**Background**

A toy brand wants a radio-controlled stunt tank for children of eight and over, made for it under contract. The tank rears up on swinging front arms, turns a turret that fires soaked gel beads, and puffs mist from an exhaust. It is sold with the brand's existing 2.4 GHz handset and battery pack.

**Goals**

- Drive at 1 m/s or more on hard floors, and spin on the spot.
- Raise the nose by at least 25 degrees.
- Swing the arms through a full turn in 5 s or less. They hold their place without power, and survive being forced by hand.
- Turn the turret without limit either way, one turn in 10 s or less.
- Fire beads of 7 to 7.5 mm singly, at least two a second, from a load of at least 25. No shot may exceed 0.08 J.
- Play for 45 minutes on a charge.

**Constraints**

- 100,000 tanks a year.
- Packed with arms folded and gun ahead: at most 210 mm long, 180 mm wide and 120 mm high. Mass at most 700 g.
- The pack is a 3.7 V, 1,500 mAh lithium cell of 8 x 34 x 51.5 mm with a keyed three-pole plug. It is charged outside the toy, and may be reached only with a screwdriver.
- EN 71-1 and EN 62115 apply. No wheel may come off under a pull of 90 N.
- Water from beads or mist must not reach the electrics.
- Ex-works cost: about 16 US dollars.
- The maker is a contract toy moulder. The tool budget allows side slides in at most five moulds. Assembly is by hand, with no matching or adjusting of gears.

The designer's answer:

**Five motions from one small cell**

The pack sets the budget: 1.5 Ah over 0.75 h is 2 A, or 7.4 W for everything. I estimate the tank at 635 g, so 6.2 N. Small brushed 130 motors suit both the cell and the price. I count on 0.7 mN m rated, 3.7 mN m at stall and 13,000 rpm free.

Two of them drive the wheels, one a side. Two compound gears of 24 and 10 teeth and a 43-tooth train reduce by 2.4 x 2.4 x 4.3 = 24.8. That gives 525 rpm free, and about 425 rpm at rated torque. On a 50.2 mm wheel this is 1.1 m/s.

Spinning on the spot decides the wheels. With the arms out, plain tyres would scrub sideways about 50 mm from the turning centre on average: 0.8 x 6.2 N x 50 mm = 0.25 N m. The rated drive gives 1.2 N at 69 mm from the middle, or 0.08 N m. So each wheel carries eight free rollers in two staggered rows, with TPE sleeves on acetal cores, and slides sideways by rolling. The price is that the tank has no sideways grip on a slope.

**Arms that must pass between wheels**

The arms turn fully, so a tip wheel has to pass both the pivot wheel and the rear wheel. With a wheelbase of 104.8 mm, the arm must lie between 50.2 and 54.6 mm. I take 52.8 mm, which is four gear steps of 13.2. It leaves 2.6 mm to the pivot wheel and 1.8 mm to the rear one. The steepest nose angle is asin(52.8 / 104.8) = 30 degrees.

The tip wheels need drive too. A motor in each arm would need its 15.1 mm flats plus two 1.4 mm walls, 17.9 mm against the 8.8 mm of a geared arm. The tank would grow from 163 to about 181 mm wide, over the limit, and leads would have to cross an endless pivot. Instead the pivot axle runs through the arm's hollow hub, and five equal gears carry its motion to the tip. All three wheels of a side turn alike, and no wire enters the arm.

One motor swings both arms through a cross shaft. Two motors would cost more and let the arms drift apart. The reduction is 34 x 2.8 x 2.6 x 3 = 743, so a turn takes 3.4 s free. The first stage is a single-start worm with a lead angle of 4.8 degrees, which should hold the pose with the power off. A spur train would need a brake.

The whole weight on the tips at full lever is 6.2 N x 52.8 mm = 0.33 N m. With friction I allow 0.47 N m for rising from folded, still to be tested. At 35 percent efficiency the motor gives 0.18 N m rated and 0.96 at stall, so lifting is for short bursts.

A toothed clutch on the cross shaft should slip near 0.65 N m, above the need and below the stall. If one arm takes it all, the last gear's teeth carry 0.65 / 0.0126 = 52 N. On a 3.7 mm face at module 0.7 that is about 60 MPa. Acetal would be at its limit, so this pair is glass-filled nylon.

**A turret that never unwinds**

Endless turning rules out a plain cable, so a six-way slip ring sits just under the neck. A 30 rpm gear motor drives a 48-tooth ring by 14 teeth: 8.75 rpm, or 6.9 s a turn. Two sprung pawls let the ring slip when a child twists the barrel. The gun needs no elevation drive, because the arms raise the nose.

Spinning wheels would squeeze soft beads, so air throws them. A fourth 130 motor, geared 59 to 1, draws a plunger against a spring of 6 to 10 N and releases it. The 20 mm cylinder sweeps up to 5.0 ml behind a barrel of 7.5 mm bore holding 2.8 ml. A cam draws a nozzle back to admit one bead, and a light spring shuts the breech before the plunger is freed. At 59 to 1 the free rate is 3.6 shots a second. With the gun ahead, the hopper's floor falls to the port even with the nose up, and fins on the nozzle stir the beads.

**Keeping the water out**

The hopper drips directly over the slip ring. I run the bowl's floor across the neck to two drains, and let the leads through only in a raised cup sealed with hot melt. The mist tank hangs outside the tail. A wick feeds a piezo mesh disc that sprays upward, and a bulkhead with three drains behind it shuts off the hull.

**Moulded in bulk, screwed by hand**

At 100,000 a year the shells, cases and wheel frames are injection-moulded ABS, the hull and turret shells with 1.6 mm walls. Gears are moulded acetal and nylon. The right gear case is the left one turned about, so one pair of tools serves both. One compound gear serves six places, and one wheel design six more. Only turret top, hatch, breech and plunger need slides.

Axles are cold-headed 4 mm hexagon steel, tapped M2 for the wheel screw. Their heads sit at the inner end, so a pull on a wheel passes through the gears to the wall of the gear case or the arm. The pivot wheel holds the arm on. A landing of ten times the weight on one wheel's outer rollers, 31.5 mm outside its bearing, gives 62 N x 31.5 mm / 6.7 mm³ = 290 MPa. Soft cold-drawn C10 yields at little more, about 300 MPa, so the bar's yield strength has to be settled before release. The worm is turned brass. Barrel, cylinder and air tube are sawn from drawn tube.

Gear pins are pressed into one half of each side case. In the other half only one pin has a round seat. The others enter slots with 0.25 mm of float each way, so the case closes without fitting. The arm's hub has 36 serrations, as many as its gear has teeth, so the arms can always go on parallel.

The three gear cases become one drive unit, which drops into the lower hull after the board. The turret is built complete and goes onto the deck. Its leads have a service loop, so the upper hull can be lifted and unplugged. Four screws close the hull, then arms and wheels go on. The cell lies behind a belly door with a captive M2 screw in a brass insert.

**Check against the brief**

- Speed: 1.1 m/s at rated load by calculation; to be tested. Spinning on the spot: to be tested.
- Nose: met by geometry, up to 30 degrees; the lift itself is to be tested.
- Arms: met off the floor, 3.4 s free. Lifting at 0.47 N m runs at about half speed, so the loaded time is to be tested, as are holding and clutch torque. Being forced by hand is missed: one clutch serves both arms, so it doesn't protect one twisted against the other. Each arm needs a slip clutch of its own instead; torque and room have to be worked out, and an arm that has slipped must be clicked back parallel by hand.
- Turret: missed with an arm raised, otherwise met: endless, 6.9 s free. The turned barrel strikes the tip wheel of a raised arm, and a clutch then has to slip. To clear wheel and arm, the gun would have to end 53 mm from the turret's axis instead of 116, at the cost of over half the barrel. I ask the buyer whether the turret must turn fully with an arm raised.
- Shots: 3.6 a second free; the loaded rate is to be tested. Feeding with the nose up and the turret turned is missed: the hopper's sides fall by only 25 degrees, so at a nose angle of 30 one of them can rise by 5 toward the port. The floor must fall by more than the nose's 30 degrees all round, corners included; that takes room, and 25 beads must still fit. The hopper should hold about 30 beads, to be counted.
- Shot energy: I estimate 0.02 J for a 7.3 mm bead and under 0.04 J for 7.5 mm; to be tested. Speed depends strongly on bead size.
- Playing time: 45 minutes if the average stays at 2 A; to be tested.
- Packed size: met, 189 x 163 x 109 mm.
- Mass: 635 g estimated, to be weighed.
- Pack: met; the bay leaves 34.4 x 52.5 x 9.1 mm for the cell's 34 x 51.5 x 8, and the door needs a screwdriver.
- Wheel pull, water, EN 71-1 and EN 62115: to be tested.
- Slides: met, four moulds. Gears without adjustment: met by the slotted seats and serrations.
- Cost: not costed. The shared tools, the single swing motor and the moulded gears serve it.

One more weak spot: lying flat, a blister under the hull clears the floor by only 1.6 mm. Carpet has to be crossed nose up.

Not yet in the model that follows:

- A clutch for each arm: holds up release.
- The steeper hopper floor: holds up release.
- A yield strength for the axles' bar: holds up release.
- The gun's reach: holds up release unless the buyer gives up the full turn with an arm raised.

design.py (build123d, millimetres) builds the pieces and their assembly, and ends with product, the parts list, where each made piece names the folder of its shop programs. Its other words: bodies: what moves as one, the first standing still; joins: how the copies of a body hold; joints: a tree, each at 0 in the pose drawn; stops: copies that meet at the end of a range; couples: gears, screws, belts and cables; followers: pushed along until they touch; rolls: how it runs on the floor; springs: their two ends; cables: drawn only; order: each copy with the way it comes from, and how far; show: about six seconds of the product at work; along: threaded on before the wire is fixed; limbs: a latch, tab or flap that bends as part of its piece; yearly: how many are made in a year; spec: the ratings, loads, sizes and flows of such a product; drives: what moves each axis; tools: tool points with their payload. Part 1 of 4:

FILE: design.py
"""Radio-controlled stunt tank: six omni wheels, two swing arms, a turret that fires gel beads, and a mist exhaust.

Hull and turret pieces share the hull's frame: x across, y aft from the arm pivot, z up from the axles.
Gear cases, arms and shroud lie on their sides: X along the hull, Y up, Z outward from the hull's middle.
"""
import functools
import math

from build123d import *


WALL = 1.6  # shells
CASE_WALL = 1.3  # gear cases
DRAFT = 1.0
SHUT = 3.0  # the lean of a window's edges, where the mould's halves shut on each other
CORNER, CASE_CORNER, ROOT = WALL / 2, CASE_WALL / 2, 0.4  # radii inside shells, inside gear cases, and at the roots of ribs and bosses

# Screws and pins: (thread, length, pilot, clearance hole, boss)
SMALL, SMALL_L, SMALL_PILOT, SMALL_HOLE, SMALL_BOSS = 2, 6, 1.6, 2.2, 4.2
LARGE, LARGE_L, LARGE_PILOT, LARGE_HOLE, LARGE_BOSS = 2.6, 8, 2.1, 2.8, 5.2
PILOT_DEPTH = 9.8  # at most
WELL, WELL_TUBE = 5.7, 8.0  # the well in which a shell screw's head lies
PIN, PIN_SEAT, PIN_BORE = 2, 1.97, 2.1  # ISO 2338 gear pins, their press seat, and the bore of a gear that runs on one
PIN_SLIP, PIN_FLOAT = 2.04, 0.25  # the seat of a pin's other end, and how far a slotted one reaches each way
AXLE_AF, CROSS_AF = 4, 3  # hexagon bar
HEX_PRESS, HEX_CLOSE, HEX_SLIP, KEY_LAND = -0.08, 0.05, 0.1, (-5, 8)
AXLE_HEAD, AXLE_HEAD_H, LONG_SCREW_L = 6.4, 1.2, 10  # the axles' heads, and the turret neck's screws
RUN, GLUE = 0.2, 0.1  # clearance of a moulded journal, and of a glued seat
LAMP_D = 3

# Gears
MODULE, COARSE, FINE = 0.6, 0.7, 0.5  # coarse: the last two stages of the arms' drive; fine: its worm
PRESSURE_ANGLE, THINNING, ARM_THINNING = 20, 0.06, 0.14  # taken off each tooth, for backlash
Z_PINION, Z_COMPOUND, Z_TRAIN, Z_ARM = 10, 24, 43, 22
Z_WORM_WHEEL, Z_REDUCER, Z_CLUTCH, Z_CROSS, Z_SWING = 34, 28, 26, 12, 36
Z_YAW, Z_YAW_PINION, Z_CROWN, SECTOR_TEETH = 48, 14, 24, 7
SHIFT, SHIFTED = 0.3, (Z_PINION, Z_CROSS, Z_TRAIN)  # profile shift, and the gears that have it
COMPOUND_LARGE, COMPOUND_H, REDUCER_H, WORM_WHEEL_W, WORM_WHEEL_H = 2.7, 5.8, 7.2, 3, 6.1
WORM_D, WORM_L, WORM_BORE, WORM_BORE_L = 6, 10, 1.984, 7.6  # the bore is 5/64 inch, tight on the motor's shaft
WORM_JOURNAL, WORM_JOURNAL_L, WORM_PIP, WORM_PIP_L = 3, 2.2, 1.4, 0.5  # the pip on its end takes the thrust
WORM_SPACE = 0.85  # at the pitch line: a little wide, as the wheel has straight teeth
WORM_OFF = 1.9  # from the motor's face
TOOTH_PITCH, WORM_LEAD = math.pi * MODULE, math.pi * FINE


def centres(a, b, module=MODULE):
    """Centre distance of two gears."""
    return module * sum(count / 2 + 0.95 * SHIFT * (count in SHIFTED) for count in (a, b)) + 0.01 * (a in SHIFTED or b in SHIFTED)


def toward(point, distance, angle):
    return point[0] + distance * math.cos(math.radians(angle)), point[1] + distance * math.sin(math.radians(angle))


TRAIN_STEP, ARM_STEP = 26.2, centres(Z_ARM, Z_ARM)  # folded back, a tip wheel passes the rear wheel by 1.8, more than the play of both
WHEELBASE, ARM_L = 4 * TRAIN_STEP, 4 * ARM_STEP
ARM_ANGLE = 82  # below straight ahead
PITCH = math.degrees(math.atan2(ARM_L * math.sin(math.radians(ARM_ANGLE)), WHEELBASE + ARM_L * math.cos(math.radians(ARM_ANGLE))))

# Wheel
WHEEL_X, ROW = 68.9, 6.5  # the wheel's middle plane, and each row's distance from it
ROLLER_AT, ROLLER_D, ROLLER_END_D, ROLLER_L, ROLLER_BORE = 18.8, 12.6, 9.2, 18.2, 7
TREAD_L, TREAD_W, TREAD_RIB, TREAD_DEPTH = 6.3, 4.4, 0.7, 0.4
WHEEL_R = ROLLER_AT + ROLLER_D / 2
CORE_CAP_D, CORE_L, CORE_PIN, CORE_PIN_L = 8.2, 21.6, 2.6, 25.6
SHOE = [(17.5, -1.8), (23, -7.3), (24.4, -3.6), (24.4, -2.3), (23.5, -1.6), (23.5, 1.6), (24.4, 2.3), (24.4, 3.6), (23, 7.3), (17.5, 1.8)]
SHOE_H = 3.9
DISH_D, DISH_IN, DISH_FLOOR, DISH_TOP = 18.8, 16.2, (2.4, 3.8), 10
WHEEL_SCREWS = [toward((0, 0), 5.9, 45 + 90 * k) for k in range(4)]
WHEEL_HUB_X = 58.2

# Hull
PARTING, BELLY, FENDER_TOP, DECK_Z = -1, -20.4, 27.6, 26
HALF_W, FENDER_IN = 42.2, 22.6
NOSE_Y, TAIL_Y = -30.2, 122.1


def aft(y):
    """A place mirrored about the middle of the wheelbase."""
    return WHEELBASE - y


def both_ends(nose):
    return [(aft(y), z) for y, z in nose] + nose[::-1]


FENDER_SIDE = both_ends([(-32.2, PARTING), (-31.8, 12.6), (-21.5, 20.3), (-20.3, 20.7), (-15.9, FENDER_TOP)])
FENDER_SECTION = [(FENDER_IN, PARTING), (HALF_W, PARTING), (40.6, FENDER_TOP), (30.2, FENDER_TOP), (27.6, 25.3), (27.4, 20.6), (23, 20.3)]
DECK_SIDE = [(NOSE_Y, PARTING), (TAIL_Y, PARTING), (TAIL_Y - 0.4, 22), (116, DECK_Z), (28, DECK_Z), (10, 24.1), (-25, 18.3), (-28.6, 16.8), (-29.9, 14.5)]  # behind the nose
TUB_SIDE = [(108, BELLY), (116.5, -18.4), (aft(NOSE_Y), PARTING), (NOSE_Y, PARTING), (-11.6, BELLY)]
TUB_SECTION = [(-36, BELLY), (36, BELLY), (41.8, -15.4), (HALF_W, PARTING), (-HALF_W, PARTING), (-41.8, -15.4)]
WAIST_SECTION = [(-33, BELLY), (33, BELLY), (37.4, -16.6), (41.9, -9), (HALF_W, PARTING), (-HALF_W, PARTING), (-41.9, -9), (-37.4, -16.6)]
WAIST_Y, WAIST_RAMP = 22.7, 4.5
RAILS = [(FENDER_IN, 27.4), (38, HALF_W)]
HULL_SCREWS = [(x, y) for x in (-31.8, 31.8) for y in (-19.9, aft(-19.9))]
HULL_SCREW_Z = 2.5
HUB_D, HUB_BOSS_D, COLLAR_D = 11, 14, 19.6
LENS_W, LENS_Z, LENS_OUT, CLAMP_Z = 10.2, 4.2, 6.3, 1.5
LENS_TOP, LENS_FOOT = LENS_Z + LENS_W / 2 + 0.1, PARTING - 1.2  # the ends of its notch
BAY, BAY_ROOF, DOOR_T = (-20, 20, 36, 91), -10.1, 1.4
DOOR_TABS, DOOR_TAB_W, DOOR_SCREW, DOOR_SCREW_Z = (-15.2, 15.2), 4.4, (12, 96), -18.2
DOOR_BOSS_Z, KEEPER_D, KEEPER_T, INSERT_D, INSERT_L, INSERT_Z = -16.9, 4.5, 0.5, 3, 4, -16.1  # a washer keeps the screw in the door, and it goes into a brass insert
BOARD, BOARD_Z, BOARD_T, BOARD_CORNER, BOARD_SCREWS = (-20, 20, 40, 90), -4.6, 1.6, 1, [(0, 44), (0, 86)]
SWITCH_AT, SWITCH_Z, SWITCH_BODY, SWITCH_TRAVEL = (-13.8, 100.5), -16, (12.7, 6.9, 8), 4  # it slides crosswise, and its lever ends inside the belly
BULKHEAD_Y, TAIL_DRAINS = TAIL_Y - WALL, (-16, 0, 16)  # water spilt at the tail leaves behind this wall

# Side gear case
COVER_Z, CASE_RIM, CASE_MID, CASE_END = 23, 24.4, 35.4, 39.4
FIRST_Z, SECOND_Z, TRAIN_Z, SWING_Z = 24.8, 27.8, 30.8, 34.1  # the four planes of gears
TRAIN_W, SWING_W, SWING_WEB, AXLE_HUB, CROSS_JOURNAL = 3, 3.7, 2.2, 7.4, 5.6
AXLE_HUB_Z, CROSS_HUB_Z, HUB_BOSS_Z = 18, 24.3, 43.9  # an axle's two bearings end at the first and the last, 26 apart
ARM_KEY = (4.85, 5.35)  # root and tip radius of the serration on an arm's hub
TRAIN = [(k * TRAIN_STEP, 0) for k in range(5)]
SECOND_WAY, FIRST_WAY, MOTOR_WAY, CROSS_WAY = 136, 20, -25, 40
SECOND_AT = toward(TRAIN[2], centres(Z_TRAIN, Z_PINION), SECOND_WAY)
FIRST_AT = toward(SECOND_AT, centres(Z_COMPOUND, Z_PINION), FIRST_WAY)
MOTOR_AT, MOTOR_Z = toward(FIRST_AT, centres(Z_COMPOUND, Z_PINION), MOTOR_WAY), 21
CROSS_AT = toward(TRAIN[0], centres(Z_SWING, Z_CROSS, COARSE), CROSS_WAY)
CROSS_HOLES = [CROSS_AT, (aft(CROSS_AT[0]), CROSS_AT[1])]  # one case serves both sides
CASE_PINS = TRAIN[1:4] + [SECOND_AT, FIRST_AT]
CASE_SCREWS = [(12.9, -11.3), (aft(12.9), -11.3), (26, 16.4), (aft(26), 16.4)]
CASE_R = 15.5
CASE_OUTLINE = [(*TRAIN[0], CASE_R), (*TRAIN[4], CASE_R), (*CASE_SCREWS[3], 4.2), (*FIRST_AT, 9.5)]
LUG_X, LUG_Y, LUG_Z, LUG_T = 18.6, (-8.5, aft(-8.5)), -9, 1.6

# Swing gear case
SWING_HALF, TOWER_END = 11.6, 21.7
SWING_SECOND_WAY, SWING_FIRST_WAY = 189, 220
SWING_SECOND = toward(CROSS_AT, centres(Z_CLUTCH, Z_PINION, COARSE), SWING_SECOND_WAY)
SWING_FIRST = toward(SWING_SECOND, centres(Z_REDUCER, Z_PINION), SWING_FIRST_WAY)
SWING_WORM_Y = SWING_FIRST[1] - (FINE * Z_WORM_WHEEL + WORM_D) / 2 - 0.03
SWING_MOTOR_X = SWING_FIRST[0] + 9.2
SWING_SCREWS = [(-11.5, 13.2), (23.6, 1.2)]
SWING_OUTLINE = [(-9, -14.6, 4.1), (24.8, -16.2, 2.5), (*SWING_SCREWS[1], 3.7), (*CROSS_AT, 11.4), (*SWING_SCREWS[0], 4.4), (*SWING_FIRST, 10.7), (-13, -10.3, 3.6)]
SWING_LUG = (-15.6, 20, -13.4)
CLUTCH_Z, CLUTCH_W, DOG_D, DOG_T, DOG_LIFT = 4.8, 4.2, 13.6, 2.2, 1.1
DOG_TEETH, DOG_RING, DOG_TOOTH_H, DOG_CREST = 10, (4.6, 6.6), 0.8, 7  # crest and root are so many degrees wide, and the flanks rise at 36
JAWS, JAW_IN, JAW_ANGLE, COLLAR_T = 3, 9.6, 57, 1.4
CLUTCH_SPRING = dict(wire=1, outer=9, active_coils=3, free_length=10.7, fitted_length=7.5)  # 21 to 26 N: slips at 0.65 N m at the arms, which need 0.11 to rise and 0.47 from folded

# Arm
ARM_BOSS_Z, ARM_BACK, ARM_FLOOR, ARM_RIM, ARM_FACE = 44, 46, 47.3, 51.4, 52.8
ARM_W, ARM_HEX_R, ARM_GEAR_Z, ARM_GEAR_W, ARM_JOURNAL = 17.2, 11.8, 47.7, 3.3, 7
ARM_HEX_FLAT = (ARM_HEX_R - 1.7) * math.cos(math.pi / 6) + 1.5
ARM_IDLERS = [(k * ARM_STEP, 0) for k in (1, 2, 3)]
ARM_SCREWS = [(1.5 * ARM_STEP, 6.9), (2.5 * ARM_STEP, -6.9), (ARM_L + 10.4, 0)]
TIP_JOURNAL_Z, AXLE_END, CROSS_L = 46, WHEEL_X + DISH_FLOOR[0], 78.6
LONG_AXLE_L, SHORT_AXLE_L = AXLE_END - AXLE_HUB_Z, AXLE_END - TIP_JOURNAL_Z  # under the head

# Turret: rows are (height, half width, front, rear)
RIM_Z, BAND_Z, BOWL_Z, DOME_Z, FULLNESS = 49, 52.6, 28.4, 75.4, 2.3
BAND = [(RIM_Z, 40.5, 26, 130), (BAND_Z, 40.35, 26.15, 129.85)]
DOME = [(BAND_Z - 0.3, 39.7, 26.8, 129.2), (57, 38, 30.5, 128), (62, 34.8, 37.5, 125), (66.5, 30, 46, 120), (70.5, 23.8, 55, 113), (73.5, 17.5, 64, 106), (DOME_Z, 11.5, 73, 99.5)]
BOWL = [(BOWL_Z, 19, 42, 96), (31.5, 25.5, 35.7, 102.5), (35, 30.5, 31.7, 109), (39.5, 35, 28.8, 117), (44, 38, 27.3, 124.2), (RIM_Z, 39.7, 26.8, 129.2)]
RIM_TEETH = [55.5 + 6.1 * k for k in range(9)]
TURRET_SCREWS = [(-15, 33.8), (15, 33.8), (-19.5, 120), (19.5, 120)]  # with the turret turned, the rear pair stands clear of the hull
TURRET_BOSSES = [(TURRET_SCREWS[:2], RIM_Z - 1, RIM_Z + 6), (TURRET_SCREWS[2:], RIM_Z + 0.6, RIM_Z + 8)]  # places, the boss's face and the pilot's end: the front pair lies lower, under the dome's slope
SPINE, SPINE_HALF = [(27, 52), (72, 52), (72, 75.1), (55, 73), (40, 69.6), (31.5, 66.6)], 11.2
BROW = [(-17.5, 24), (17.5, 24), (20.5, 29), (20.5, 33), (-20.5, 33), (-20.5, 29)]
BROW_Z = (51.3, 53.6)
HANDLE_X, HANDLE_W, HANDLE_FOOT, HANDLE_SEAT = 14.1, 6.2, (25.1, 27), 65.4
HANDLE_PEG, HANDLE_PEG_D = 44.6, 2.4
HATCH_Y, HATCH_D, HATCH_TOP, FILLER_D = 86.5, 23.2, 83.8, 17.6
HINGE, HINGE_HALF, HINGE_END, KNUCKLE_D = (102.2, 76.7), 7.7, 12.2, 4.2
HINGE_PIN_X, HINGE_PIN_L = 10.1, 22  # it goes in from the right, and ends blind in the left lug
LIP_Y, LIP_Z, LIP_HALF = 78, 70.8, 2.8  # the edge under which the hatch catches
BOWL_DRAINS = [(0, 46), (0, 97)]
YAW_AT, NECK_D, NECK_Z = (0, 80), 23, 22.9
NECK_SCREWS, NECK_DOWELS = [toward(YAW_AT, 8.8, a) for a in (0, 180)], [toward(YAW_AT, 8.4, a) for a in (140, 220)]
GLAND_D, GLAND_BORE, GLAND_RIM = 9.8, 7, 1  # the cup in the neck in which the slip ring's leads are sealed, and its height over the bowl's floor
YAW_GEAR_Z, YAW_GEAR_W, YAW_PLATE_Z = 19.5, 3.3, 13.6
YAW_HUB_R, YAW_FLANGE, NOTCHES = 11.2, 1.3, 12
PAWL_T, PAWL_ROOT, PAWL_WAY, PAWL_BITE, PAWL_FLANK = 1.7, 17, 90, 0.6, 25  # turned by hand, the turret slips at 0.08 N m either way
YAW_MOTOR_AT = toward(YAW_AT, centres(Z_YAW, Z_YAW_PINION), 90)
YAW_SCREWS = [(-16, 92), (16, 92)]
SLIP_D, SLIP_Z, SLIP_L, SLIP_ROTOR, SLIP_ROTOR_L = 12.5, 9.4, 13, 5, 4.5  # six-way capsule slip ring

# Barrel and launcher
BORE_Z, MUZZLE_Y, SHROUD_Y, SHROUD_NECK = 47.6, -35.8, -29.6, (33.9, 35.5)
SHROUD_SECTION = [(38.4, 0), (55.2, 0), (55, 4.2), (53.2, 6.2), (51, 7.2), (47.6, 7.4), (44, 7), (40.7, 6), (38.6, 4.1)]
ARMOUR = [(47.7, 6.4), (47.8, 8.5), (51.4, 8.3), (53.7, 6.5), (54.9, 4.1), (52.6, 5.4)]
SHROUD_PLAN = [(-31.4, 45), (-26.8, 37.5), (SHROUD_NECK[0] - 0.5, 37.5), (SHROUD_NECK[0] - 0.5, 57), (-32.6, 57), (-33.3, 51.5)]
SHROUD_PEGS, MUZZLE_D, MUZZLE_TUBE = [(-21.5, 37.6), (25.5, 58.8)], 12.6, 11.9
BARREL_D, BARREL_WALL, BARREL_Y, MUZZLE_END = 9.5, 1, (-12, 52.4), -9  # for beads of 7 to 7.5; ahead of the barrel they fly free
BREECH_Y, SOCKET_D, BREECH_D, BREECH_BORE, THROAT_D, SEAT_Y = (48.4, 67.6), 12.2, 11, 8.7, 8, 56.9
PORT_Y, PORT_W, PORT_Z, PORT_WALL = 62, 8.8, 53.8, 1.05
NOZZLE_Y, NOZZLE_D, NOZZLE_BORE, NOZZLE_TIP, NOZZLE_TRAVEL, FLANGE_T = 69.8, 8.5, 6.15, 56.5, 9.6, 2
FOLLOWER_END, FOLLOWER_Z, NOZZLE_ROD, NOZZLE_ROD_D, NOZZLE_ROD_L = 30.3, (42.25, 45.6), (18.5, 44.3), 2.6, 24
FIN_T, FIN_FOOT = 1.3, 52.7
FINS = [(6.3, [(58.2, 55.4), (66.8, 62.1)]), (-6.3, [(60.8, 55.5), (69, 61.4)]), (0, [(66.6, 54.2), (63.8, 62.4)])]  # place across, and front edge (y, z); no two are alike, so no arch of beads stands
HEAD_Y, HEAD_T, AIR_TUBE_D, AIR_TUBE_WALL, AIR_TUBE_L = NOZZLE_Y + NOZZLE_TRAVEL, 3, 6, 0.5, 16
CYLINDER_D, CYLINDER_WALL, CYLINDER_MOUTH, CYLINDER_Y = 22, 1, 20.9, (80.6, 101.6)
PISTON_Y, SEAL_BORE, SEAL_CORD, SEAL_SQUEEZE = (82.45, 86.7), 17, 1.5, 0.18
PLUNGER_D, PLUNGER_TAIL, STROKE, SPRING_Y, SPRING_SEAT, TAIL_RAIL = 9.2, 103.9, 15.9, 84.2, 120.7, -6.2
SECTOR_AT, GUN_WAY, RACK_H, RACK_BACK, RACK_END = (17.4, 63.85), 186, 3.4, 11.3, 47.5
RACK_X = SECTOR_AT[0] - MODULE * (Z_PINION / 2 + SHIFT)
CAM_R, CAM_BASE, CAM_DWELL, CAM_T, SECTOR_H = 13.35, 3.85, 120, 1.6, 10.4  # the nozzle is back on its seat 40 degrees before the rack goes free
GUN_SECOND = toward(SECTOR_AT, centres(Z_TRAIN, Z_PINION), GUN_WAY)
GUN_FIRST = toward(GUN_SECOND, centres(Z_COMPOUND, Z_PINION), GUN_WAY)
CROWN_AT = toward(GUN_FIRST, centres(Z_COMPOUND, Z_PINION), GUN_WAY)
GUN_PINS = [(SECTOR_AT, 39.1, 34.5, 18), (GUN_SECOND, 36.1, 29.6, 12), (GUN_FIRST, 33.1, 29.6, 12), (CROWN_AT, 33, 30.3, 16)]  # place, its gear's face, the pin's foot and length
GUN_MOTOR_Y, GUN_MOTOR_Z, GUN_PINION_OFF, MOTOR_RIBS = CROWN_AT[1] + 15, 46.75, 5.6, (3, 18)
BED_Z, BED_TOP, LID_Z, LID_T = 44.4, 45.8, 58.8, 1.4
STOP_HALF, STOP_T, KEEL_X, KEEL_H = 6.2, 1.85, (4.2, 5.5), 2  # the wall that seats the plunger's spring, and the keels under it
BED_SCREWS, LID_SCREWS = [(-31, 74), (9, 41.5), (24.5, 100)], [(26, 60), (-26.3, 64), (-11.5, 109)]
HOPPER = [(-10, 43.6), (10, 43.6), (21, 56), (21, 78), (8, 92), (-8, 92), (-21, 78), (-21, 56)]
FUNNEL_SIDE, FUNNEL_REAR, FUNNEL_T = 25, 35, 1.45  # nose up, the rear slope still falls 10 degrees to the port
SPEAKER_AT, GUN_LAMP_AT, LEAD_HOLES = (-18.5, 48.8), (23, 45.5), [(-11.3, 71), (26, 83)]  # speaker and lamp each stand over a grille
GUN_SPRING = dict(wire=0.6, outer=6.5, active_coils=25, free_length=59.5, fitted_length=SPRING_SEAT - SPRING_Y)  # 6 to 10 N drive 4.9 ml of air into a barrel of 2.8: a bead leaves at 13 m/s with 0.02 J
NOZZLE_SPRING = dict(wire=0.3, outer=3.8, active_coils=20, free_length=33, fitted_length=21.2)  # 1.1 to 2 N

# Mist pod
TANK, TANK_TOP, TANK_LID_T = (-22, 22, TAIL_Y + 0.15, 147), 11.5, 1.5  # a knock from below presses it against the tail
TANK_SCREWS = [(-8, 115.5), (8, 115.5)]
MIST_AT, MIST_D, MIST_H, WICK_D, FILL_AT, FILL_D = (0, 135.5), 20, 3.4, 7, (15, 140.3), 6  # the filler stands behind the hull's tail
COWL_SCREWS, COWL_END, MIST_SQUEEZE, DAM_H = [toward(MIST_AT, 15.2, a) for a in (-30, 150)], 152, 0.5, 2.5
BREATHER_AT, BREATHER_D = (-13, 126), 0.8  # lets air in, and is too fine for water to run out

# Bought units
MOTOR_D, MOTOR_FLATS, MOTOR_L, MOTOR_BOSS, MOTOR_SHAFT, MOTOR_SHAFT_L = 20.1, 15.1, 25, 6.1, 2, 9  # 130 can
CELL, CELL_AT, CELL_PAD = (34, 51.5, 8), (-2.6, 64.3), (24, 36, 1.5)  # 803450 pouch


# ---------------------------------------------------------------- features

def slope(degrees):
    return math.tan(math.radians(degrees))


def rect(x0, x1, y0, y1):
    return [(x0, y0), (x1, y0), (x1, y1), (x0, y1)]


def square(at, w, h):
    return rect(at[0] - w / 2, at[0] + w / 2, at[1] - h / 2, at[1] + h / 2)


def hexagon(flats, at=(0, 0)):
    return [toward(at, flats / math.sqrt(3), 60 * k + 30) for k in range(6)]


def grown(corners, by):
    """A polygon with each side moved outward."""
    sense = math.copysign(1, sum(a[0] * b[1] - a[1] * b[0] for a, b in zip(corners, corners[1:] + corners[:1])))
    out = []
    for a, p, b in zip(corners[-1:] + corners[:-1], corners, corners[1:] + corners[:1]):
        u, v = (Vector(p) - Vector(a)).normalized(), (Vector(b) - Vector(p)).normalized()
        k = sense * by / (1 + u.dot(v))
        out.append((p[0] + k * (u.Y + v.Y), p[1] - k * (u.X + v.X)))
    return out


def between(a, b):
    """The solid with flat sides between two polygons in space."""
    faces = [a, b] + [[a[k - 1], a[k], b[k], b[k - 1]] for k in range(len(a))]
    return Solid(Shell([Face(Wire.make_polygon(f)) for f in faces]))


def wrapped(circles, by, z):
    """The outline of a band drawn tight round circles (x, y, r), taken anticlockwise."""
    ways = [math.degrees(math.atan2(b[1] - a[1], b[0] - a[0]) - math.acos((a[2] - b[2]) / math.dist(a[:2], b[:2]))) for a, b in zip(circles, circles[1:] + circles[:1])]
    on = lambda c, way: (*toward(c, c[2] + by, way), z)
    edges = []
    for k, c in enumerate(circles):
        a, b = ways[k - 1], ways[k]
        edges += [Edge.make_three_point_arc(on(c, a), on(c, a + (b - a) % 360 / 2), on(c, b)), Edge.make_line(on(c, b), on(circles[(k + 1) % len(circles)], b))]
    return Wire(edges)


def pad(outline, z0, z1, by=0, draft=DRAFT):
    """A drafted pad or pocket: the outline (corners, or circles to wrap) lies at z0, and it narrows toward z1."""
    end = by - abs(z1 - z0) * slope(draft)
    if len(outline[0]) == 3:
        return Solid.make_loft([wrapped(outline, by, z0), wrapped(outline, end, z1)], ruled=True)
    return between([(*p, z0) for p in grown(outline, by)], [(*p, z1) for p in grown(outline, end)])


def posts(places, d, z0, z1, draft=0.6):
    """Round bosses or holes, d across at z0, narrowing toward z1."""
    planes = [Plane((*p, z0), z_dir=(0, 0, z1 - z0)) for p in places]
    high = abs(z1 - z0)
    return [Solid.make_cone(d / 2, d / 2 - high * slope(draft), high, p) if draft else Solid.make_cylinder(d / 2, high, p) for p in planes]


def bores(places, d, z0, z1):
    """Pin holes and seats, without draft."""
    return posts(places, d, z0, z1, 0)


def pilots(places, d, z0, z1):
    """Cored holes for self-tapping screws, from the mouth z0 toward z1."""
    return posts(places, d, z0, z0 + max(-PILOT_DEPTH, min(z1 - z0, PILOT_DEPTH)), 0.7)


def across(side, x0, x1, root, lean=DRAFT):
    """A side view (y, z) drawn out from x0 to x1; its ends lean in from the height root."""
    k = slope(lean) * math.copysign(1, sum(z - root for _, z in side))
    return between([(x0 + k * (z - root), y, z) for y, z in side], [(x1 - k * (z - root), y, z) for y, z in side])


def along(section, y0, y1, root=0, lean=0):
    """A cross-section (x, z) drawn out from y0 to y1."""
    k = slope(lean) * math.copysign(1, sum(z - root for _, z in section))
    return between([(x, y0 + k * (z - root), z) for x, z in section], [(x, y1 - k * (z - root), z) for x, z in section])


def rod(d, start, end):
    way = Vector(end) - Vector(start)
    return Solid.make_cylinder(d / 2, way.length, Plane(start, z_dir=way))


def profile(*points):
    """The half section (r, z) of a round piece."""
    return Face(Wire.make_polygon([(r, 0, z) for r, z in points]))


def listed(things):
    return [s for t in things for s in (listed(t) if isinstance(t, (list, tuple)) else t.solids())]


def join(*solids):
    add(listed(solids))


def cut(*solids):
    add(listed(solids), mode=Mode.SUBTRACT)


def blend(radius, where=lambda x, y, z: True, least=35):
    """Rounds the inside corners that the last feature made, where their faces turn by least degrees or more."""
    made, sides = {e for e in edges(Select.LAST) if where(*(e @ 0.5))}, {}
    for face in faces():
        for edge in face.edges():
            if edge in made:
                sides.setdefault(edge, []).append(face.normal_at(edge @ 0.5))
    fillet([e for e, (a, *b) in sides.items() if b and a.get_angle(b[0]) >= least and a.cross(b[0]).dot(e % 0.5) < 0], radius)


def left_and_right(*solids):
    return [t for s in listed(solids) for t in (s, s.mirror(Plane.YZ))]


def fore_and_aft(*solids):
    return [t for s in listed(solids) for t in (s, s.mirror(Plane.XZ.offset(-WHEELBASE / 2)))]


def around(count, *solids, start=0):
    return [s.rotate(Axis.Z, start + 360 * k / count) for s in listed(solids) for k in range(count)]


def lead_in(places, d, z, way=1, size=0.3):
    """The chamfer at the mouth z of holes that run down from it (way 1) or up (way -1)."""
    return posts(places, d + 2 * size + 0.2, z + 0.1 * way, z - (size + 0.1) * way, 45)


def pin_slots(places, datum, z0, z1, lead=0.3):
    """Seats for the free ends of pins, from their mouths at z0: round at the datum, and elsewhere slots that point at it, so that all pins go in at once."""
    way = math.copysign(1, z0 - z1)
    seats = [bores([datum], PIN_SLIP, z0 + way, z1), lead_in([datum], PIN_SLIP, z0, way, lead)]
    for at in places:
        if at != datum:
            angle = math.degrees(math.atan2(at[1] - datum[1], at[0] - datum[0]))
            slot = [(*toward(at, s * PIN_FLOAT, angle), PIN_SLIP / 2) for s in (-1, 1)]
            seats += [pad(slot, z0 + way, z1, draft=0), pad(slot, z0 + 0.1 * way, z0 - (lead + 0.1) * way, lead + 0.1, 45)]
    return seats


def teeth(count, z, module=MODULE, kept=None):
    """The outline of an involute gear at height z, with a tooth on +X; a sector keeps only some teeth."""
    shift, angle, thinning = SHIFT * (count in SHIFTED), math.radians(PRESSURE_ANGLE), ARM_THINNING if count == Z_ARM else THINNING
    pitch = module * count / 2
    base, tip, root = pitch * math.cos(angle), pitch + module * (1 + shift), pitch - module * (1.25 - shift)
    involute = lambda a: math.tan(a) - a
    half = lambda r: (math.pi / 2 + 2 * shift * math.tan(angle) - thinning / module) / count + involute(angle) - involute(math.acos(min(base / r, 1)))
    at = lambda r, a: (r * math.cos(a), r * math.sin(a), z)
    foot = base if base > root + 0.15 else root
    middle, edges, kept = (foot + tip) / 2, [], kept or count
    for k in range(kept):
        a, b = 2 * math.pi * k / count, 2 * math.pi * ((k + 1) / count if k + 1 < kept else 1)
        for side in (-1, 1):
            edges.append(Edge.make_three_point_arc(*(at(r, a + side * half(r)) for r in (foot, middle, tip))))
            if foot > root:
                edges.append(Edge.make_line(at(root, a + side * half(root)), at(foot, a + side * half(foot))))
        edges.append(Edge.make_line(at(tip, a - half(tip)), at(tip, a + half(tip))))
        edges.append(Edge.make_three_point_arc(at(root, a + half(root)), at(root, (a + b) / 2), at(root, b - half(root))))
    return Face(Wire(edges))


UP, ORIGIN = (0, 0, 1), [(0, 0)]


# ---------------------------------------------------------------- hull

def opened(outline, inset, z):
    """An outline inset by a wall, with its side at the parting moved out to z."""
    return [(p[0], z if inset and q[1] == PARTING else p[1]) for p, q in zip(grown(outline, -inset), outline)]


@functools.cache
def upper_body(inset=0):
    """The upper hull's skin, or the room inside it."""
    side, section, deck = (opened(o, inset, PARTING - 1) for o in (FENDER_SIDE, FENDER_SECTION, DECK_SIDE))
    fender = across(side, 20, 45, PARTING) & along(section, -40, 145)
    middle = across(deck, inset - 23.2, 23.2 - inset, PARTING, 0)
    saddle = across(deck, -30.5, 30.5, PARTING, 0) & across(side, -31, 31, PARTING, 0) & pad(rect(-32, 32, -9, 112), -3, 30, -inset)
    link = across(deck, -26, 26, PARTING, 0) & across(side, -27, 27, PARTING, 0) & pad(rect(-28, 28, -40, 130), -3, 20 - inset)
    return middle.fuse(*left_and_right(fender), *listed([saddle, link])).clean()


@functools.cache
def lower_body(inset=0):
    """The lower hull's skin, or the room inside it."""
    side, full, waist = (opened(o, inset, PARTING + 1) for o in (TUB_SIDE, TUB_SECTION, WAIST_SECTION))
    y = WAIST_Y - 1.4 * inset
    ends = along(full, -40, 145) & pad([(-46, -45), (46, -45), (46, y - 4), (42 - 2 * WAIST_RAMP, y + 2 * WAIST_RAMP), (2 * WAIST_RAMP - 42, y + 2 * WAIST_RAMP), (-46, y - 4)], 1, -22)
    middle = along(waist, 0, WHEELBASE)
    if inset:
        middle = middle.fillet(CORNER, middle.edges().filter_by(Axis.Y).group_by(Axis.Z)[0])
    tub = middle.fuse(*fore_and_aft(ends)) & across(side, -45, 45, PARTING)
    blocks = across(opened([(-28.3, PARTING), (-27.9, -10.3), (-24.3, -14.6), (-12, -15), (-12, PARTING)], inset, PARTING + 1), 5.3 + inset, 17.1 - inset, PARTING)
    blister = rod(36 - 2 * inset, (5 + inset, 10, -5.5), (24 - inset, 10, -5.5)) & across(rect(-5, 25, -25, -17.5), 5.2 + inset, 23.8 - inset, -17.5, 3)
    return tub.fuse(*left_and_right(blocks), *listed([blister])).clean()


AXLE_NOTCHES = [(0, HUB_BOSS_D + 0.3), (WHEELBASE, COLLAR_D + 0.8)]  # where arm hubs and rear collars pass the hull's sides


def axle_notches():
    return left_and_right([rod(d, (38.5, y, 0), (46, y, 0)) for y, d in AXLE_NOTCHES])


def collar_rims(z):
    return left_and_right(rod(COLLAR_D + 3.4, (41, WHEELBASE, 0), (44, WHEELBASE, 0)) & across(rect(80, 126, PARTING, z), 0, HALF_W + 0.9, PARTING, 2.5))


def lens_notch(end):
    """From the parting up or down to end; it is narrowest there, and still clears the lens."""
    root = PARTING - math.copysign(0.5, end - PARTING)
    return pad(rect(-LENS_W / 2 - 0.42, LENS_W / 2 + 0.42, NOSE_Y - 1, NOSE_Y + 2.8), root, end, draft=SHUT)


def tail_notch():
    """For the tank's tongue and the mist disc's leads."""
    half = [(12.1, PARTING - 1), (11.9, 1), (2.1, 1), (1.2, 17.5)]
    return along(half + [(-x, z) for x, z in half[::-1]], TAIL_Y - 3.6, TAIL_Y + 1, PARTING, SHUT)


def upper_notches():
    return [*axle_notches(), *left_and_right([along(rect(38.5, 46, PARTING - 1, 0), y - d / 2, y + d / 2) for y, d in AXLE_NOTCHES]), lens_notch(LENS_TOP), tail_notch()]


def stairs(start, end, count, depth):
    """Side view of steps between two points of a slope, closed toward the side depth points to."""
    step = [(b - a) / count for a, b in zip(start, end)]
    corners = [p for k in range(count) for p in ((start[0] + k * step[0], start[1] + k * step[1]), (start[0] + (k + 0.92) * step[0], start[1] + (k + 0.08) * step[1]))]
    return corners + [end, (end[0] + depth[0], end[1] + depth[1]), (start[0] + depth[0], start[1] + depth[1])]


def make_upper_hull():
    with BuildPart() as hull:
        join(upper_body())
        join(collar_rims(14))
        join(fore_and_aft(left_and_right([across([(-33.2, PARTING), (-31.5, PARTING), (-31.5, 5), (-32.1, 5), (-33.1, 2)], a + 0.05, b - 0.05, PARTING, 3.5) for a, b in RAILS])))
        # lens clamps and their gussets
        join(left_and_right(pad([(5.45, -35.3), (7.4, -35.3), (8.2, -29.5), (5.45, -29.5)], CLAMP_Z, 7), pad([(7.4, -33), (10.4, -30.4), (10.4, -29.5), (7.4, -29.5)], CLAMP_Z, 7)))
        cut(left_and_right(pad(rect(8.1, 9, -34, NOSE_Y), 7.2, 3.2, draft=2)))
        # the dip in the bonnet, the nicks beside it, and the stepped vents on the fenders
        cut(across([(-31, 13.9), (-27, 17), (-23.2, 17.95), (-22.8, 19), (-22.8, 22), (-31, 22)], -10, 10, 22, 5))
        cut(left_and_right(across(rect(-31, -28.9, 14.6, 19), 13.5, 16.8, 19, 5)))
        cut(fore_and_aft(left_and_right(across(stairs((-31.7, 12.75), (-22.4, 19.7), 6, (-1.5, 2)), 28.4, 35.6, 22, 2), [across([(-32.5, 11.6), (-22.4, 19.1), (-22.4, 21), (-32.5, 14)], x, x + 1.1, 21, 0.6) for x in (27.8, 35.1)])))
        cut(upper_body(WALL))
        blend(CORNER, lambda x, y, z: abs(x) > 29.5 or (24 < abs(x) < 24.55 and z < 16) or (abs(x) < 22 and y > TAIL_Y - 10))
        cut(upper_notches())
        # screw bosses, lens slot and turret bearing
        inside = upper_body(WALL / 2)
        join([s & inside for s in posts(HULL_SCREWS, LARGE_BOSS + 0.3, 22, HULL_SCREW_Z + WALL) + left_and_right(pad(rect(4, 8.5, -27.1, -25.4), 18, CLAMP_Z, draft=0.55), pad(rect(4, 8.5, -29.6, -26.5), 18, LENS_TOP, draft=0.55))])
        join(posts(YAW_SCREWS, SMALL_BOSS + 0.2, DECK_Z - 1, YAW_PLATE_Z + WALL))
        join(posts([YAW_AT], NECK_D + 4.4, DECK_Z - 0.5, BOWL_Z - 0.1), posts([YAW_AT], NECK_D + 3.6, DECK_Z - 0.5, NECK_Z + 0.05))
        blend(CORNER)
        cut(posts([YAW_AT], NECK_D + RUN + 0.14, BOWL_Z, NECK_Z - 0.1, DRAFT), lead_in([YAW_AT], NECK_D + RUN + 0.14, BOWL_Z - 0.1))
        cut(pilots(HULL_SCREWS, LARGE_PILOT, HULL_SCREW_Z + WALL, 18), pilots(YAW_SCREWS, SMALL_PILOT, YAW_PLATE_Z + WALL, DECK_Z - WALL))
    return hull.part


DOOR_GATE = (BAY[1] + 0.65, WHEELBASE / 2)


def door_outline():
    return grown(rect(*BAY), 0.7)


def bay_slots():
    """The door's tabs pass the bay's front wall here."""
    return [pad(rect(x - 3.1, x + 3.1, BAY[2] - 3.4, BAY[2] + 1), BAY_ROOF + 2, BELLY + WALL, draft=SHUT) for x in DOOR_TABS]


def switch_well(by=0):
    return pad(square(SWITCH_AT, SWITCH_BODY[0] + 0.3, SWITCH_BODY[1] + 0.3), BELLY - 0.1, SWITCH_Z - 1.4 + by, by, 3)


def tail_drains():
    return [pad(rect(x - 3, x + 3, BULKHEAD_Y + 1.55, BULKHEAD_Y + 3.3), BELLY, -8) for x in TAIL_DRAINS]


def make_lower_hull():
    floor, roof = BELLY + WALL, BAY_ROOF + 1.4
    with BuildPart() as hull:
        join(lower_body())
        join(collar_rims(-14))
        # the fenders' noses: two rails with slats between them
        nose = along([(FENDER_IN, PARTING), (FENDER_IN + 0.4, BELLY), (36, BELLY), (41.8, -15.4), (HALF_W, PARTING)], -40, 0)
        ramp = lambda y: [(y, PARTING), (-29.2, PARTING), (-10.6, BELLY), (y + 18.6, BELLY), (y + 0.03, PARTING - 1)]
        rails = [across(ramp(-32.7), a - 0.5 * (a == FENDER_IN), b + 0.5 * (b == HALF_W), PARTING) & nose for a, b in RAILS]
        slats = [across([(-29.4 + 3.16 * k, -2.7 - 3.3 * k), (-29.3 + 3.16 * k, -3.9 - 3.3 * k), (-27.6 + 3.16 * k, -5.5 - 3.3 * k), (-26.2 + 3.16 * k, -5.6 - 3.3 * k), (-28 + 3.16 * k, -2.7 - 3.3 * k)], 27, 38.4, 0, 0) for k in range(4)]
        join(left_and_right(across(ramp(-31.2), 20, 45, PARTING) & nose, rails, slats))
        join(left_and_right(across([(132, PARTING), (aft(-32.7), PARTING), (aft(-32.67), PARTING - 1), (118, -17.4), (116.5, -17)], 20, 45, PARTING) & Pos(0, 145) * nose))  # under the fenders' tails
        # the frame round the nose panel, and the grooves in its two blocks
        cut(left_and_right(across([(-31, -1.4), (-28.9, -1.8), (-15.8, -15.5), (-17, -16.5)], 19.6, 20.8, -17, 0.6)), across([(-17.3, -15.6), (-16.4, -14.9), (-15.7, -15), (-15.6, -17)], -20.6, 20.6, -17))
        cut(left_and_right([across([(y - 2, z), (y + 0.7, z + 0.1), (y + 0.8, z - 2), (y - 2, z - 2)], 4, 18, 0, 0) for y, z in ((-27, -11.3), (-25.7, -12.9))]))
        cut(lower_body(WALL))
        blend(CORNER, lambda x, y, z: (abs(x) > 30 and not WAIST_Y - 4 < y < aft(WAIST_Y - 4)) or z < -21 or (6 < abs(x) < 16 and y < -15 and z > -14.5))
        inside = lower_body(WALL / 2)
        cut(axle_notches(), lens_notch(LENS_FOOT))
        # screw wells, and the tail's bulkhead between the rear pair
        well = HULL_SCREWS[-1][0]
        half = [(20.6, BULKHEAD_Y), (22.6, BULKHEAD_Y + 1.6), (well, BULKHEAD_Y + 1.6), (well, BULKHEAD_Y + 3.1), (22, BULKHEAD_Y + 3.1), (20, BULKHEAD_Y + 1.5)]
        bulkhead = pad(half + [(-x, y) for x, y in half[::-1]], BELLY, PARTING, draft=0.55) & inside
        join([s & inside for s in posts(HULL_SCREWS, WELL_TUBE - 0.2, PARTING, -19, -0.6)], posts(HULL_SCREWS, WELL_TUBE - 0.2, PARTING, HULL_SCREW_Z + WALL + 0.8), bulkhead)
        blend(CORNER, lambda x, y, z: z < PARTING - 0.5)
        cut(posts(HULL_SCREWS, WELL, -19, HULL_SCREW_Z), bores(HULL_SCREWS, LARGE_HOLE, HULL_SCREW_Z - 1, 9), posts(HULL_SCREWS, LARGE_BOSS + 0.3, 6, HULL_SCREW_Z + WALL))
        # cradles of the gear cases, whose tips locate the upper hull
        cradle = [(24, floor - 0.5), (39.9, floor - 0.5), (41, -9), (41, PARTING), (40.4, PARTING), (40.2, 2), (CASE_MID + 2.6, 2), (CASE_MID + 0.2, -CASE_R - 0.05), (24, -CASE_R - 0.05)]
        ribs = [along(cradle, y - 0.8, y + 0.8, floor, 0.55) for y in (33, aft(33))]
        join(left_and_right([r & inside.fuse(pad(rect(0, 41, 0, 100), PARTING - 0.5, 3)) for r in ribs]))
        blend(ROOT, lambda x, y, z: z < floor + 2 and abs(x) < 35, 60)
        # battery bay
        join(pad(rect(*BAY), floor - 0.5, roof, 1.3), posts([DOOR_SCREW], 9.2, floor - 0.5, INSERT_Z + 0.8))
        blend(CORNER, lambda x, y, z: z < floor + 0.1)
        join(posts([DOOR_SCREW], 2 * INSERT_D + 0.2, floor, INSERT_Z + INSERT_L + 2.2))
        blend(ROOT, lambda x, y, z: math.dist((x, y), DOOR_SCREW) < INSERT_D + 0.2)
        cut(pad(rect(*BAY), BELLY - 0.1, BAY_ROOF))
        blend(CASE_CORNER)
        cut(pad(door_outline(), BELLY - 0.1, BELLY + DOOR_T - 0.2, 0.1), bay_slots())
        cut(pad(square(DOOR_GATE, 1.3, 4.4), BELLY - 0.1, BELLY + 1))  # room for the stub of the door's gate, and for a fingernail
        cut(posts([DOOR_SCREW], 6.9, BELLY - 0.1, DOOR_BOSS_Z), pad(rect(DOOR_SCREW[0] - 2.6, DOOR_SCREW[0] + 2.6, BAY[3], DOOR_SCREW[1]), BELLY - 0.1, BELLY + DOOR_T - 0.2))
        cut(bores([DOOR_SCREW], KEEPER_D + 0.4, DOOR_SCREW_Z, INSERT_Z), bores([DOOR_SCREW], INSERT_D, DOOR_SCREW_Z, INSERT_Z + INSERT_L + 1))
        # ribs that hold the cell, and the way of its leads
        join([pad(rib, BAY_ROOF + 0.5, BELLY + 3, draft=0.55) for rib in (rect(14.6, 16, 48, 65), rect(14.6, 16.2, 76, 88), rect(-9, -7.5, BAY[2] - 0.5, 38.3), rect(2.9, 4.4, BAY[2] - 0.5, 38.3))])
        blend(ROOT, lambda x, y, z: x > 14 and z > BAY_ROOF - 0.1)
        cut(pad(rect(15.8, 19.6, 65.5, 73.5), roof + 0.1, BAY_ROOF - 0.1))
        # bosses for board, gear cases and tank
        lugs = [(s * LUG_X, y) for s in (-1, 1) for y in LUG_Y]
        join(posts(BOARD_SCREWS, SMALL_BOSS + 0.2, roof - 0.5, BOARD_Z), posts([(x, y) for x in (-18.6, 18.6) for y in (41.6, 88.6)], 2.2, roof - 0.5, BOARD_Z))
        blend(ROOT)
        join([s & inside for s in posts(lugs, SMALL_BOSS + 0.2, floor - 0.5, LUG_Z)], posts([SWING_LUG[:2]], SMALL_BOSS + 0.2, floor - 0.5, SWING_LUG[2]), [s & inside for s in posts(TANK_SCREWS, SMALL_BOSS + 0.4, BELLY, PARTING)])
        blend(CORNER)
        cut(bores(BOARD_SCREWS, SMALL_PILOT, BOARD_Z, BOARD_Z - 4.9), pilots(lugs, SMALL_PILOT, LUG_Z, floor + 1), bores([SWING_LUG[:2]], SMALL_PILOT, SWING_LUG[2], floor), pilots(TANK_SCREWS, SMALL_PILOT, PARTING, -15))
        # the switch's pocket over its well, and the drains behind the bulkhead
        switch = square(SWITCH_AT, *SWITCH_BODY[:2])
        join(pad(switch, floor - 0.5, SWITCH_Z + 5, 1.65))
        blend(CORNER)
        cut(pad(switch, SWITCH_Z + 5.1, SWITCH_Z, 0.08, 0.6), pad(square(SWITCH_AT, 9, 4), BELLY, SWITCH_Z + 0.1))
        cut(switch_well())
        blend(ROOT)
        cut(tail_drains())
    return hull.part


def under_tabs(y, z):
    return [pad(rect(x - DOOR_TAB_W / 2, x + DOOR_TAB_W / 2, BAY[2] - 3, y), BELLY - 1, z, draft=0) for x in DOOR_TABS]


def make_battery_door():
    top = BELLY + DOOR_T - 0.2
    with BuildPart() as door:
        join(pad(door_outline(), BELLY, top, -0.05), pad(rect(DOOR_SCREW[0] - 2.4, DOOR_SCREW[0] + 2.4, BAY[3], DOOR_SCREW[1] - 1), BELLY, top))
        join(posts([DOOR_SCREW], 6.6, BELLY, DOOR_BOSS_Z))
        tab = [(BAY[2] + 0.5, top - 0.3), (BAY[2] + 1.8, top - 0.3), (BAY[2] + 1.7, top + 1.9), (BAY[2] - 2.2, top + 1.9), (BAY[2] - 2.2, top + 0.9), (BAY[2] + 0.5, top + 0.5)]
        cut(under_tabs(BAY[2] + 0.5, top))
        join([across(tab, x - DOOR_TAB_W / 2, x + DOOR_TAB_W / 2, BELLY, 0) for x in DOOR_TABS])
        cut(posts([DOOR_SCREW], 4.4, BELLY - 0.1, DOOR_SCREW_Z), bores([DOOR_SCREW], SMALL_HOLE, BELLY, 0))
        cut([pad(rect(-8, 8, y, y + 1.2), BELLY - 0.1, BELLY + 0.3, draft=20) for y in (80, 83, 86)])  # finger grip
    return door.part


def make_nose_lens():
    """Its Z points forward from the nose's face."""
    corner = lambda r, w: [(x * (w / 2 - r), y * (w / 2 - r), r) for x, y in ((-1, -1), (1, -1), (1, 1), (-1, 1))]
    with BuildPart() as lens:
        join(pad(corner(3.9, LENS_W), -1.9, LENS_OUT - 3.6), pad(square((0, 0), 15, LENS_W), -3, -1.9))
        for z0, z1, by, lean in ((3.6, 1.7, 0.12, 18), (1.7, 0.5, 0.75, 45), (0.5, 0, 1.96, 72)):  # three rings of facets
            join(pad(corner(3.9, LENS_W), LENS_OUT - z0, LENS_OUT - z1, -by, lean))
        cut(bores(ORIGIN, LAMP_D + GLUE, -3, 3.6), bores(ORIGIN, 4, -3, -1.4))  # seat of a 3 mm lamp
    return lens.part

# ---------------------------------------------------------------- wheels

def make_roller():
    half, r, end = ROLLER_L / 2, ROLLER_D / 2, ROLLER_END_D / 2
    with BuildPart() as roller:
        with BuildSketch(Plane.XZ):
            with BuildLine():
                Polyline((end, -half), (ROLLER_BORE / 2, -half), (ROLLER_BORE / 2, half), (end, half))
                ThreePointArc((end, half), (r, 0), (end, -half))
            make_face()
        revolve(axis=Axis.Z)
        with BuildSketch(Plane.YZ, mode=Mode.PRIVATE) as scoop:  # a tread scoop with a rib down its middle
            with Locations((0, half)):
                SlotOverall(2 * TREAD_L, TREAD_W, rotation=90)
                Rectangle(TREAD_RIB, ROLLER_L, mode=Mode.SUBTRACT)
        floor = Solid.make_cone(r - 0.2, end - TREAD_DEPTH, half)
        scoops = around(4, [s - floor for s in extrude(Plane.YZ * scoop.sketch_local, r, mode=Mode.PRIVATE).solids()])
        cut(scoops, [s.mirror(Plane.XY) for s in scoops])
    return roller.part


def make_roller_core():
    """A spool that lies along Y, with its pins in one."""
    half, sleeve, r, cap, pin = CORE_L / 2, ROLLER_L / 2, ROLLER_BORE / 2 + 0.03, CORE_CAP_D / 2, CORE_PIN / 2
    with BuildPart() as core:
        end = [(r, sleeve), (cap, sleeve + 0.05), (cap - 0.5, half - 0.5), (pin + 0.9, half), (pin, half), (pin, CORE_PIN_L / 2), (0, CORE_PIN_L / 2)]
        revolve(profile(*[(a, -z) for a, z in end[::-1]], *end).rotate(Axis.X, 90), Axis.Y)
        fillet([e for e in core.edges().filter_by(GeomType.CIRCLE) if abs(e.radius - pin) < 0.01 and abs(e.arc_center.Y) < half + 0.01], 0.2)
        pockets = [pad(rect(x0, x1, y0, y1), s * 4, s * 0.7, draft=2) for s in (-1, 1) for x0, x1 in ((-4, -0.6), (0.6, 4)) for y0, y1 in ((-8, -0.7), (0.7, 8))]
        cut(pockets)  # cored to a cross
    return core.part


def roller_place(k, z):
    """A roller of the row at z; its Z is the roller's axis."""
    return Rot(0, 0, 90 * k + 45 * (z > 0)) * Pos(ROLLER_AT, 0, z) * Rot(90, 0, 0)


def pin_seats(z):
    return [roller_place(k, z) * s for k in range(4) for s in bores(ORIGIN, CORE_PIN + 0.25, -CORE_PIN_L / 2 - 0.2, CORE_PIN_L / 2 + 0.2)]


SPOKE = [(8.6, -2.7), (18, -2.05), (18, 2.05), (8.6, 2.7)]


def wheel_layer():
    """What face and back share: a dish, four spokes and the outer halves of the shoes."""
    join(posts(ORIGIN, DISH_D, ROW, DISH_TOP, 2), posts(ORIGIN, DISH_D, ROW, DISH_FLOOR[0], 2))
    crown = Solid.revolve(profile((0, ROW), (25, ROW), (25, ROW + 1.6), (23.8, ROW + 3), (22.5, ROW + 3.6), (21, ROW + SHOE_H), (0, ROW + SHOE_H)), 360, Axis.Z)
    join(around(4, pad(SHOE, ROW, ROW + SHOE_H + 0.1) & crown, pad(SPOKE, ROW, DISH_TOP - 0.2)))
    cut(posts(ORIGIN, DISH_IN, DISH_TOP + 0.1, DISH_FLOOR[1]))


def make_wheel_face():
    with BuildPart() as face:
        wheel_layer()
        blend(ROOT, lambda x, y, z: z < ROW - 1)
        join(posts(ORIGIN, 8.8, DISH_FLOOR[1] - 0.2, 7.4), posts(WHEEL_SCREWS, 4, DISH_FLOOR[0] + 0.2, -DISH_FLOOR[0]))
        blend(ROOT)
        fin = along([(8.3, 9), (22, 9), (22, 11), (14.5, 12.7), (9.5, 11.4), (8.3, 10)], -0.5, 0.5, 9, 1)
        join(around(4, [Pos(0, s * 2.75) * fin.rotate(Axis.Z, -s * 4.6) for s in (-1, 1)]))
        join(posts(ORIGIN, 7, 7.4, 8.2), around(4, along([(3.8, 3.6), (8.4, 3.6), (8.4, 9.6), (3.8, 6.4)], -0.6, 0.6, 3.6, 1)))
        cut(posts(ORIGIN, 5.2, 9, DISH_FLOOR[1]))
        blend(ROOT, lambda x, y, z: math.hypot(x, y) < 2.8)
        cut(bores(ORIGIN, 2.2, 0, 5), posts(WHEEL_SCREWS, SMALL_PILOT + 0.05, -3, 2.9), pin_seats(ROW))
    return face.part


def make_wheel_back():
    """Drawn like the face; it is fitted turned over."""
    hub = WHEEL_X - WHEEL_HUB_X
    with BuildPart() as back:
        wheel_layer()
        join(posts(ORIGIN, 7.7, DISH_FLOOR[1] - 0.2, hub))
        key = [toward((0, 0), (AXLE_AF + HEX_SLIP) / math.sqrt(3), 60 * k + 15) for k in range(6)]
        cut(pad(key, hub + 0.1, ROW, 0.04, 0.55), pad(key, 2, ROW, 0.04, 0.55), lead_in(ORIGIN, 4.6, hub))
        cut(bores([toward((0, 0), 5.9, 90 * k) for k in range(4)], SMALL_HOLE, 2, 5), pin_seats(ROW))
    return back.part


def make_wheel_middle():
    with BuildPart() as middle:
        for way, turn in ((1, 0), (-1, 45)):
            join(posts(ORIGIN, 22.4, 0, way * ROW), posts(ORIGIN, 7.2, 0, way * DISH_FLOOR[0]))
            join(around(4, pad(SHOE, way * (ROW - SHOE_H), way * ROW, 0.08), pad([(9.9, -2.5), (21.5, -1.5), (21.5, 1.5), (9.9, 2.5)], 0, way * ROW), start=turn))
        for way in (1, -1):
            cut(posts(ORIGIN, DISH_D + 0.3, way * (ROW + 0.1), way * 0.8)[0] - posts(ORIGIN, 7.2, 0, way * DISH_FLOOR[0])[0], pin_seats(way * ROW))
        cut(pad(hexagon(AXLE_AF + HEX_SLIP), -3, 3, 0.05, 0.55), bores(WHEEL_SCREWS, 4.1, -1, 1))
    return middle.part


def make_rear_collar():
    """Outer journal of the rear axle; its drum reaches over the gear case's boss, and sets the rear wheel in line with the others."""
    start, drum, web, end, r = SWING_Z + SWING_W + 0.05, CASE_END + 1.2, HUB_BOSS_Z + 0.2, WHEEL_X - 13.2, COLLAR_D / 2
    with BuildPart() as collar:
        revolve(profile((0, start), (HUB_D / 2 - 0.4, start), (HUB_D / 2 - 0.03, start + 0.4), (HUB_D / 2 + 0.02, web), (r - 1.6, web), (r - 1.5, drum), (r - 0.6, drum), (r - 0.2, drum + 0.4), (r, end), (r - 1.4, end),
                        (r - 1.6, web + 1.5), (3.9, web + 1.5), (3.7, WHEEL_HUB_X - 0.1), (0, WHEEL_HUB_X - 0.1)), Axis.Z)
        cut(pad(hexagon(AXLE_AF + HEX_CLOSE), web, WHEEL_HUB_X, draft=-0.55), pad(hexagon(AXLE_AF + HEX_CLOSE), web, start - 1, draft=-0.55), lead_in(ORIGIN, 4.6, start, -1))
    return collar.part


def make_axle_spacer():
    """Takes the place of the swing gear at the rear; it sits on the axle's hexagon, and keeps the axle in."""
    with BuildPart() as spacer:
        join(posts(ORIGIN, HUB_BOSS_D, 0, SWING_W))
        cut(key_hole(AXLE_AF + HEX_SLIP, 0, SWING_W), posts(ORIGIN, 7.8, 0, 0.5, 10), posts(ORIGIN, 7.8, SWING_W, SWING_W - 0.5, 10))  # either face has room for the stub of the axle gear's gate
    return spacer.part


def hexagon_bar(flats, length):
    with BuildPart() as bar:
        with BuildSketch():
            RegularPolygon(flats / 2, 6, major_radius=False, rotation=30)
        extrude(amount=-length)
    return bar.part


AXLE_THREAD, AXLE_TAP_L, AXLE_DRILL, AXLE_DRILL_L = 2, 6, 1.6, 7.5


def axle(length):
    """Headed at the inner end, and tapped for the wheel's screw at the other."""
    with BuildPart() as bar:
        join(hexagon_bar(AXLE_AF, length), bores(ORIGIN, AXLE_HEAD, -length, -length - AXLE_HEAD_H))
        cut(bores(ORIGIN, AXLE_THREAD, 0, -AXLE_TAP_L), bores(ORIGIN, AXLE_DRILL, 0, -AXLE_DRILL_L))
    return bar.part


def make_long_axle():
    return axle(LONG_AXLE_L)


def make_short_axle():
    return axle(SHORT_AXLE_L)


def make_cross_shaft():
    return hexagon_bar(CROSS_AF, CROSS_L)


# ---------------------------------------------------------------- gears

def key_hole(flats, z0, z1):
    """A hexagon seat with its lead-ins; a long one opens out with draft beyond its land."""
    a, b = max(z0 - 0.1, KEY_LAND[0]), min(z1 + 0.1, KEY_LAND[1])
    reliefs = [pad(hexagon(flats), root, end, draft=-0.55) for root, end in ((a, z0 - 0.1), (b, z1 + 0.1)) if root != end]
    return [pad(hexagon(flats), a, b, draft=0), *reliefs, pad(hexagon(flats), z1 + 0.1, z1 - 0.3, 0.35, 41), pad(hexagon(flats), z0 - 0.1, z0 + 0.3, 0.35, 41)]


def webbed(hub, count, width, web=1.5, module=MODULE):
    """Thins a wheel to a web between hub and rim."""
    rim, depth = module * (count / 2 - 1.25) - 1.6, (width - web) / 2
    for face, way in ((0, 1), (width, -1)):
        revolve(profile((hub / 2, face - way * 0.01), (rim, face - way * 0.01), (rim - 0.2, face + way * depth), (hub / 2 + 0.2, face + way * depth)), Axis.Z, mode=Mode.SUBTRACT)


def make_train_idler():
    with BuildPart() as gear:
        extrude(teeth(Z_TRAIN, 0), TRAIN_W, dir=UP)
        webbed(5.4, Z_TRAIN, TRAIN_W)
        join(posts(ORIGIN, 4.6, 0, TRAIN_W + 0.2))
        cut(bores(ORIGIN, PIN_BORE, -1, 5), lead_in(ORIGIN, PIN_BORE, 0, -1))
    return gear.part


def make_axle_gear():
    with BuildPart() as gear:
        extrude(teeth(Z_TRAIN, 0), TRAIN_W, dir=UP)
        webbed(13.6, Z_TRAIN, TRAIN_W)
        join(posts(ORIGIN, AXLE_HUB, 0, AXLE_HUB_Z - TRAIN_Z), posts(ORIGIN, 13.2, 1, TRAIN_W + 0.2))
        cut(key_hole(AXLE_AF + HEX_PRESS, AXLE_HUB_Z - TRAIN_Z, TRAIN_W + 0.2))
    return gear.part


def serration():
    """As many teeth as the swing gear, whose pinion has two to each flat of the cross shaft: however the gears are laid in, the arms can be put on parallel."""
    return [toward((0, 0), ARM_KEY[1 - k % 2], 180 * k / Z_SWING) for k in range(2 * Z_SWING)]


def make_swing_gear():
    with BuildPart() as gear:
        extrude(teeth(Z_SWING, 0, COARSE), SWING_W, dir=UP)
        webbed(14.6, Z_SWING, SWING_W, SWING_WEB, COARSE)
        cut(pad(serration(), SWING_W, 0, 0.07, 0.55), posts(ORIGIN, 2 * ARM_KEY[1] + 0.5, SWING_W + 0.1, SWING_W - 0.7, 45))
    return gear.part


def wheel_and_pinion(count, width, height, module=MODULE, pinion_module=MODULE):
    """A wheel with a pinion on it, to run on a pin."""
    with BuildPart() as gear:
        extrude(teeth(count, 0, module), width, dir=UP)
        extrude(teeth(Z_PINION, width, pinion_module), height - width, dir=UP)
        cut(bores(ORIGIN, PIN_BORE, -1, height + 1), lead_in(ORIGIN, PIN_BORE, 0, -1))
    return gear.part


def make_compound_gear():
    return wheel_and_pinion(Z_COMPOUND, COMPOUND_LARGE, COMPOUND_H)


def make_worm_wheel():
    return wheel_and_pinion(Z_WORM_WHEEL, WORM_WHEEL_W, WORM_WHEEL_H, FINE)
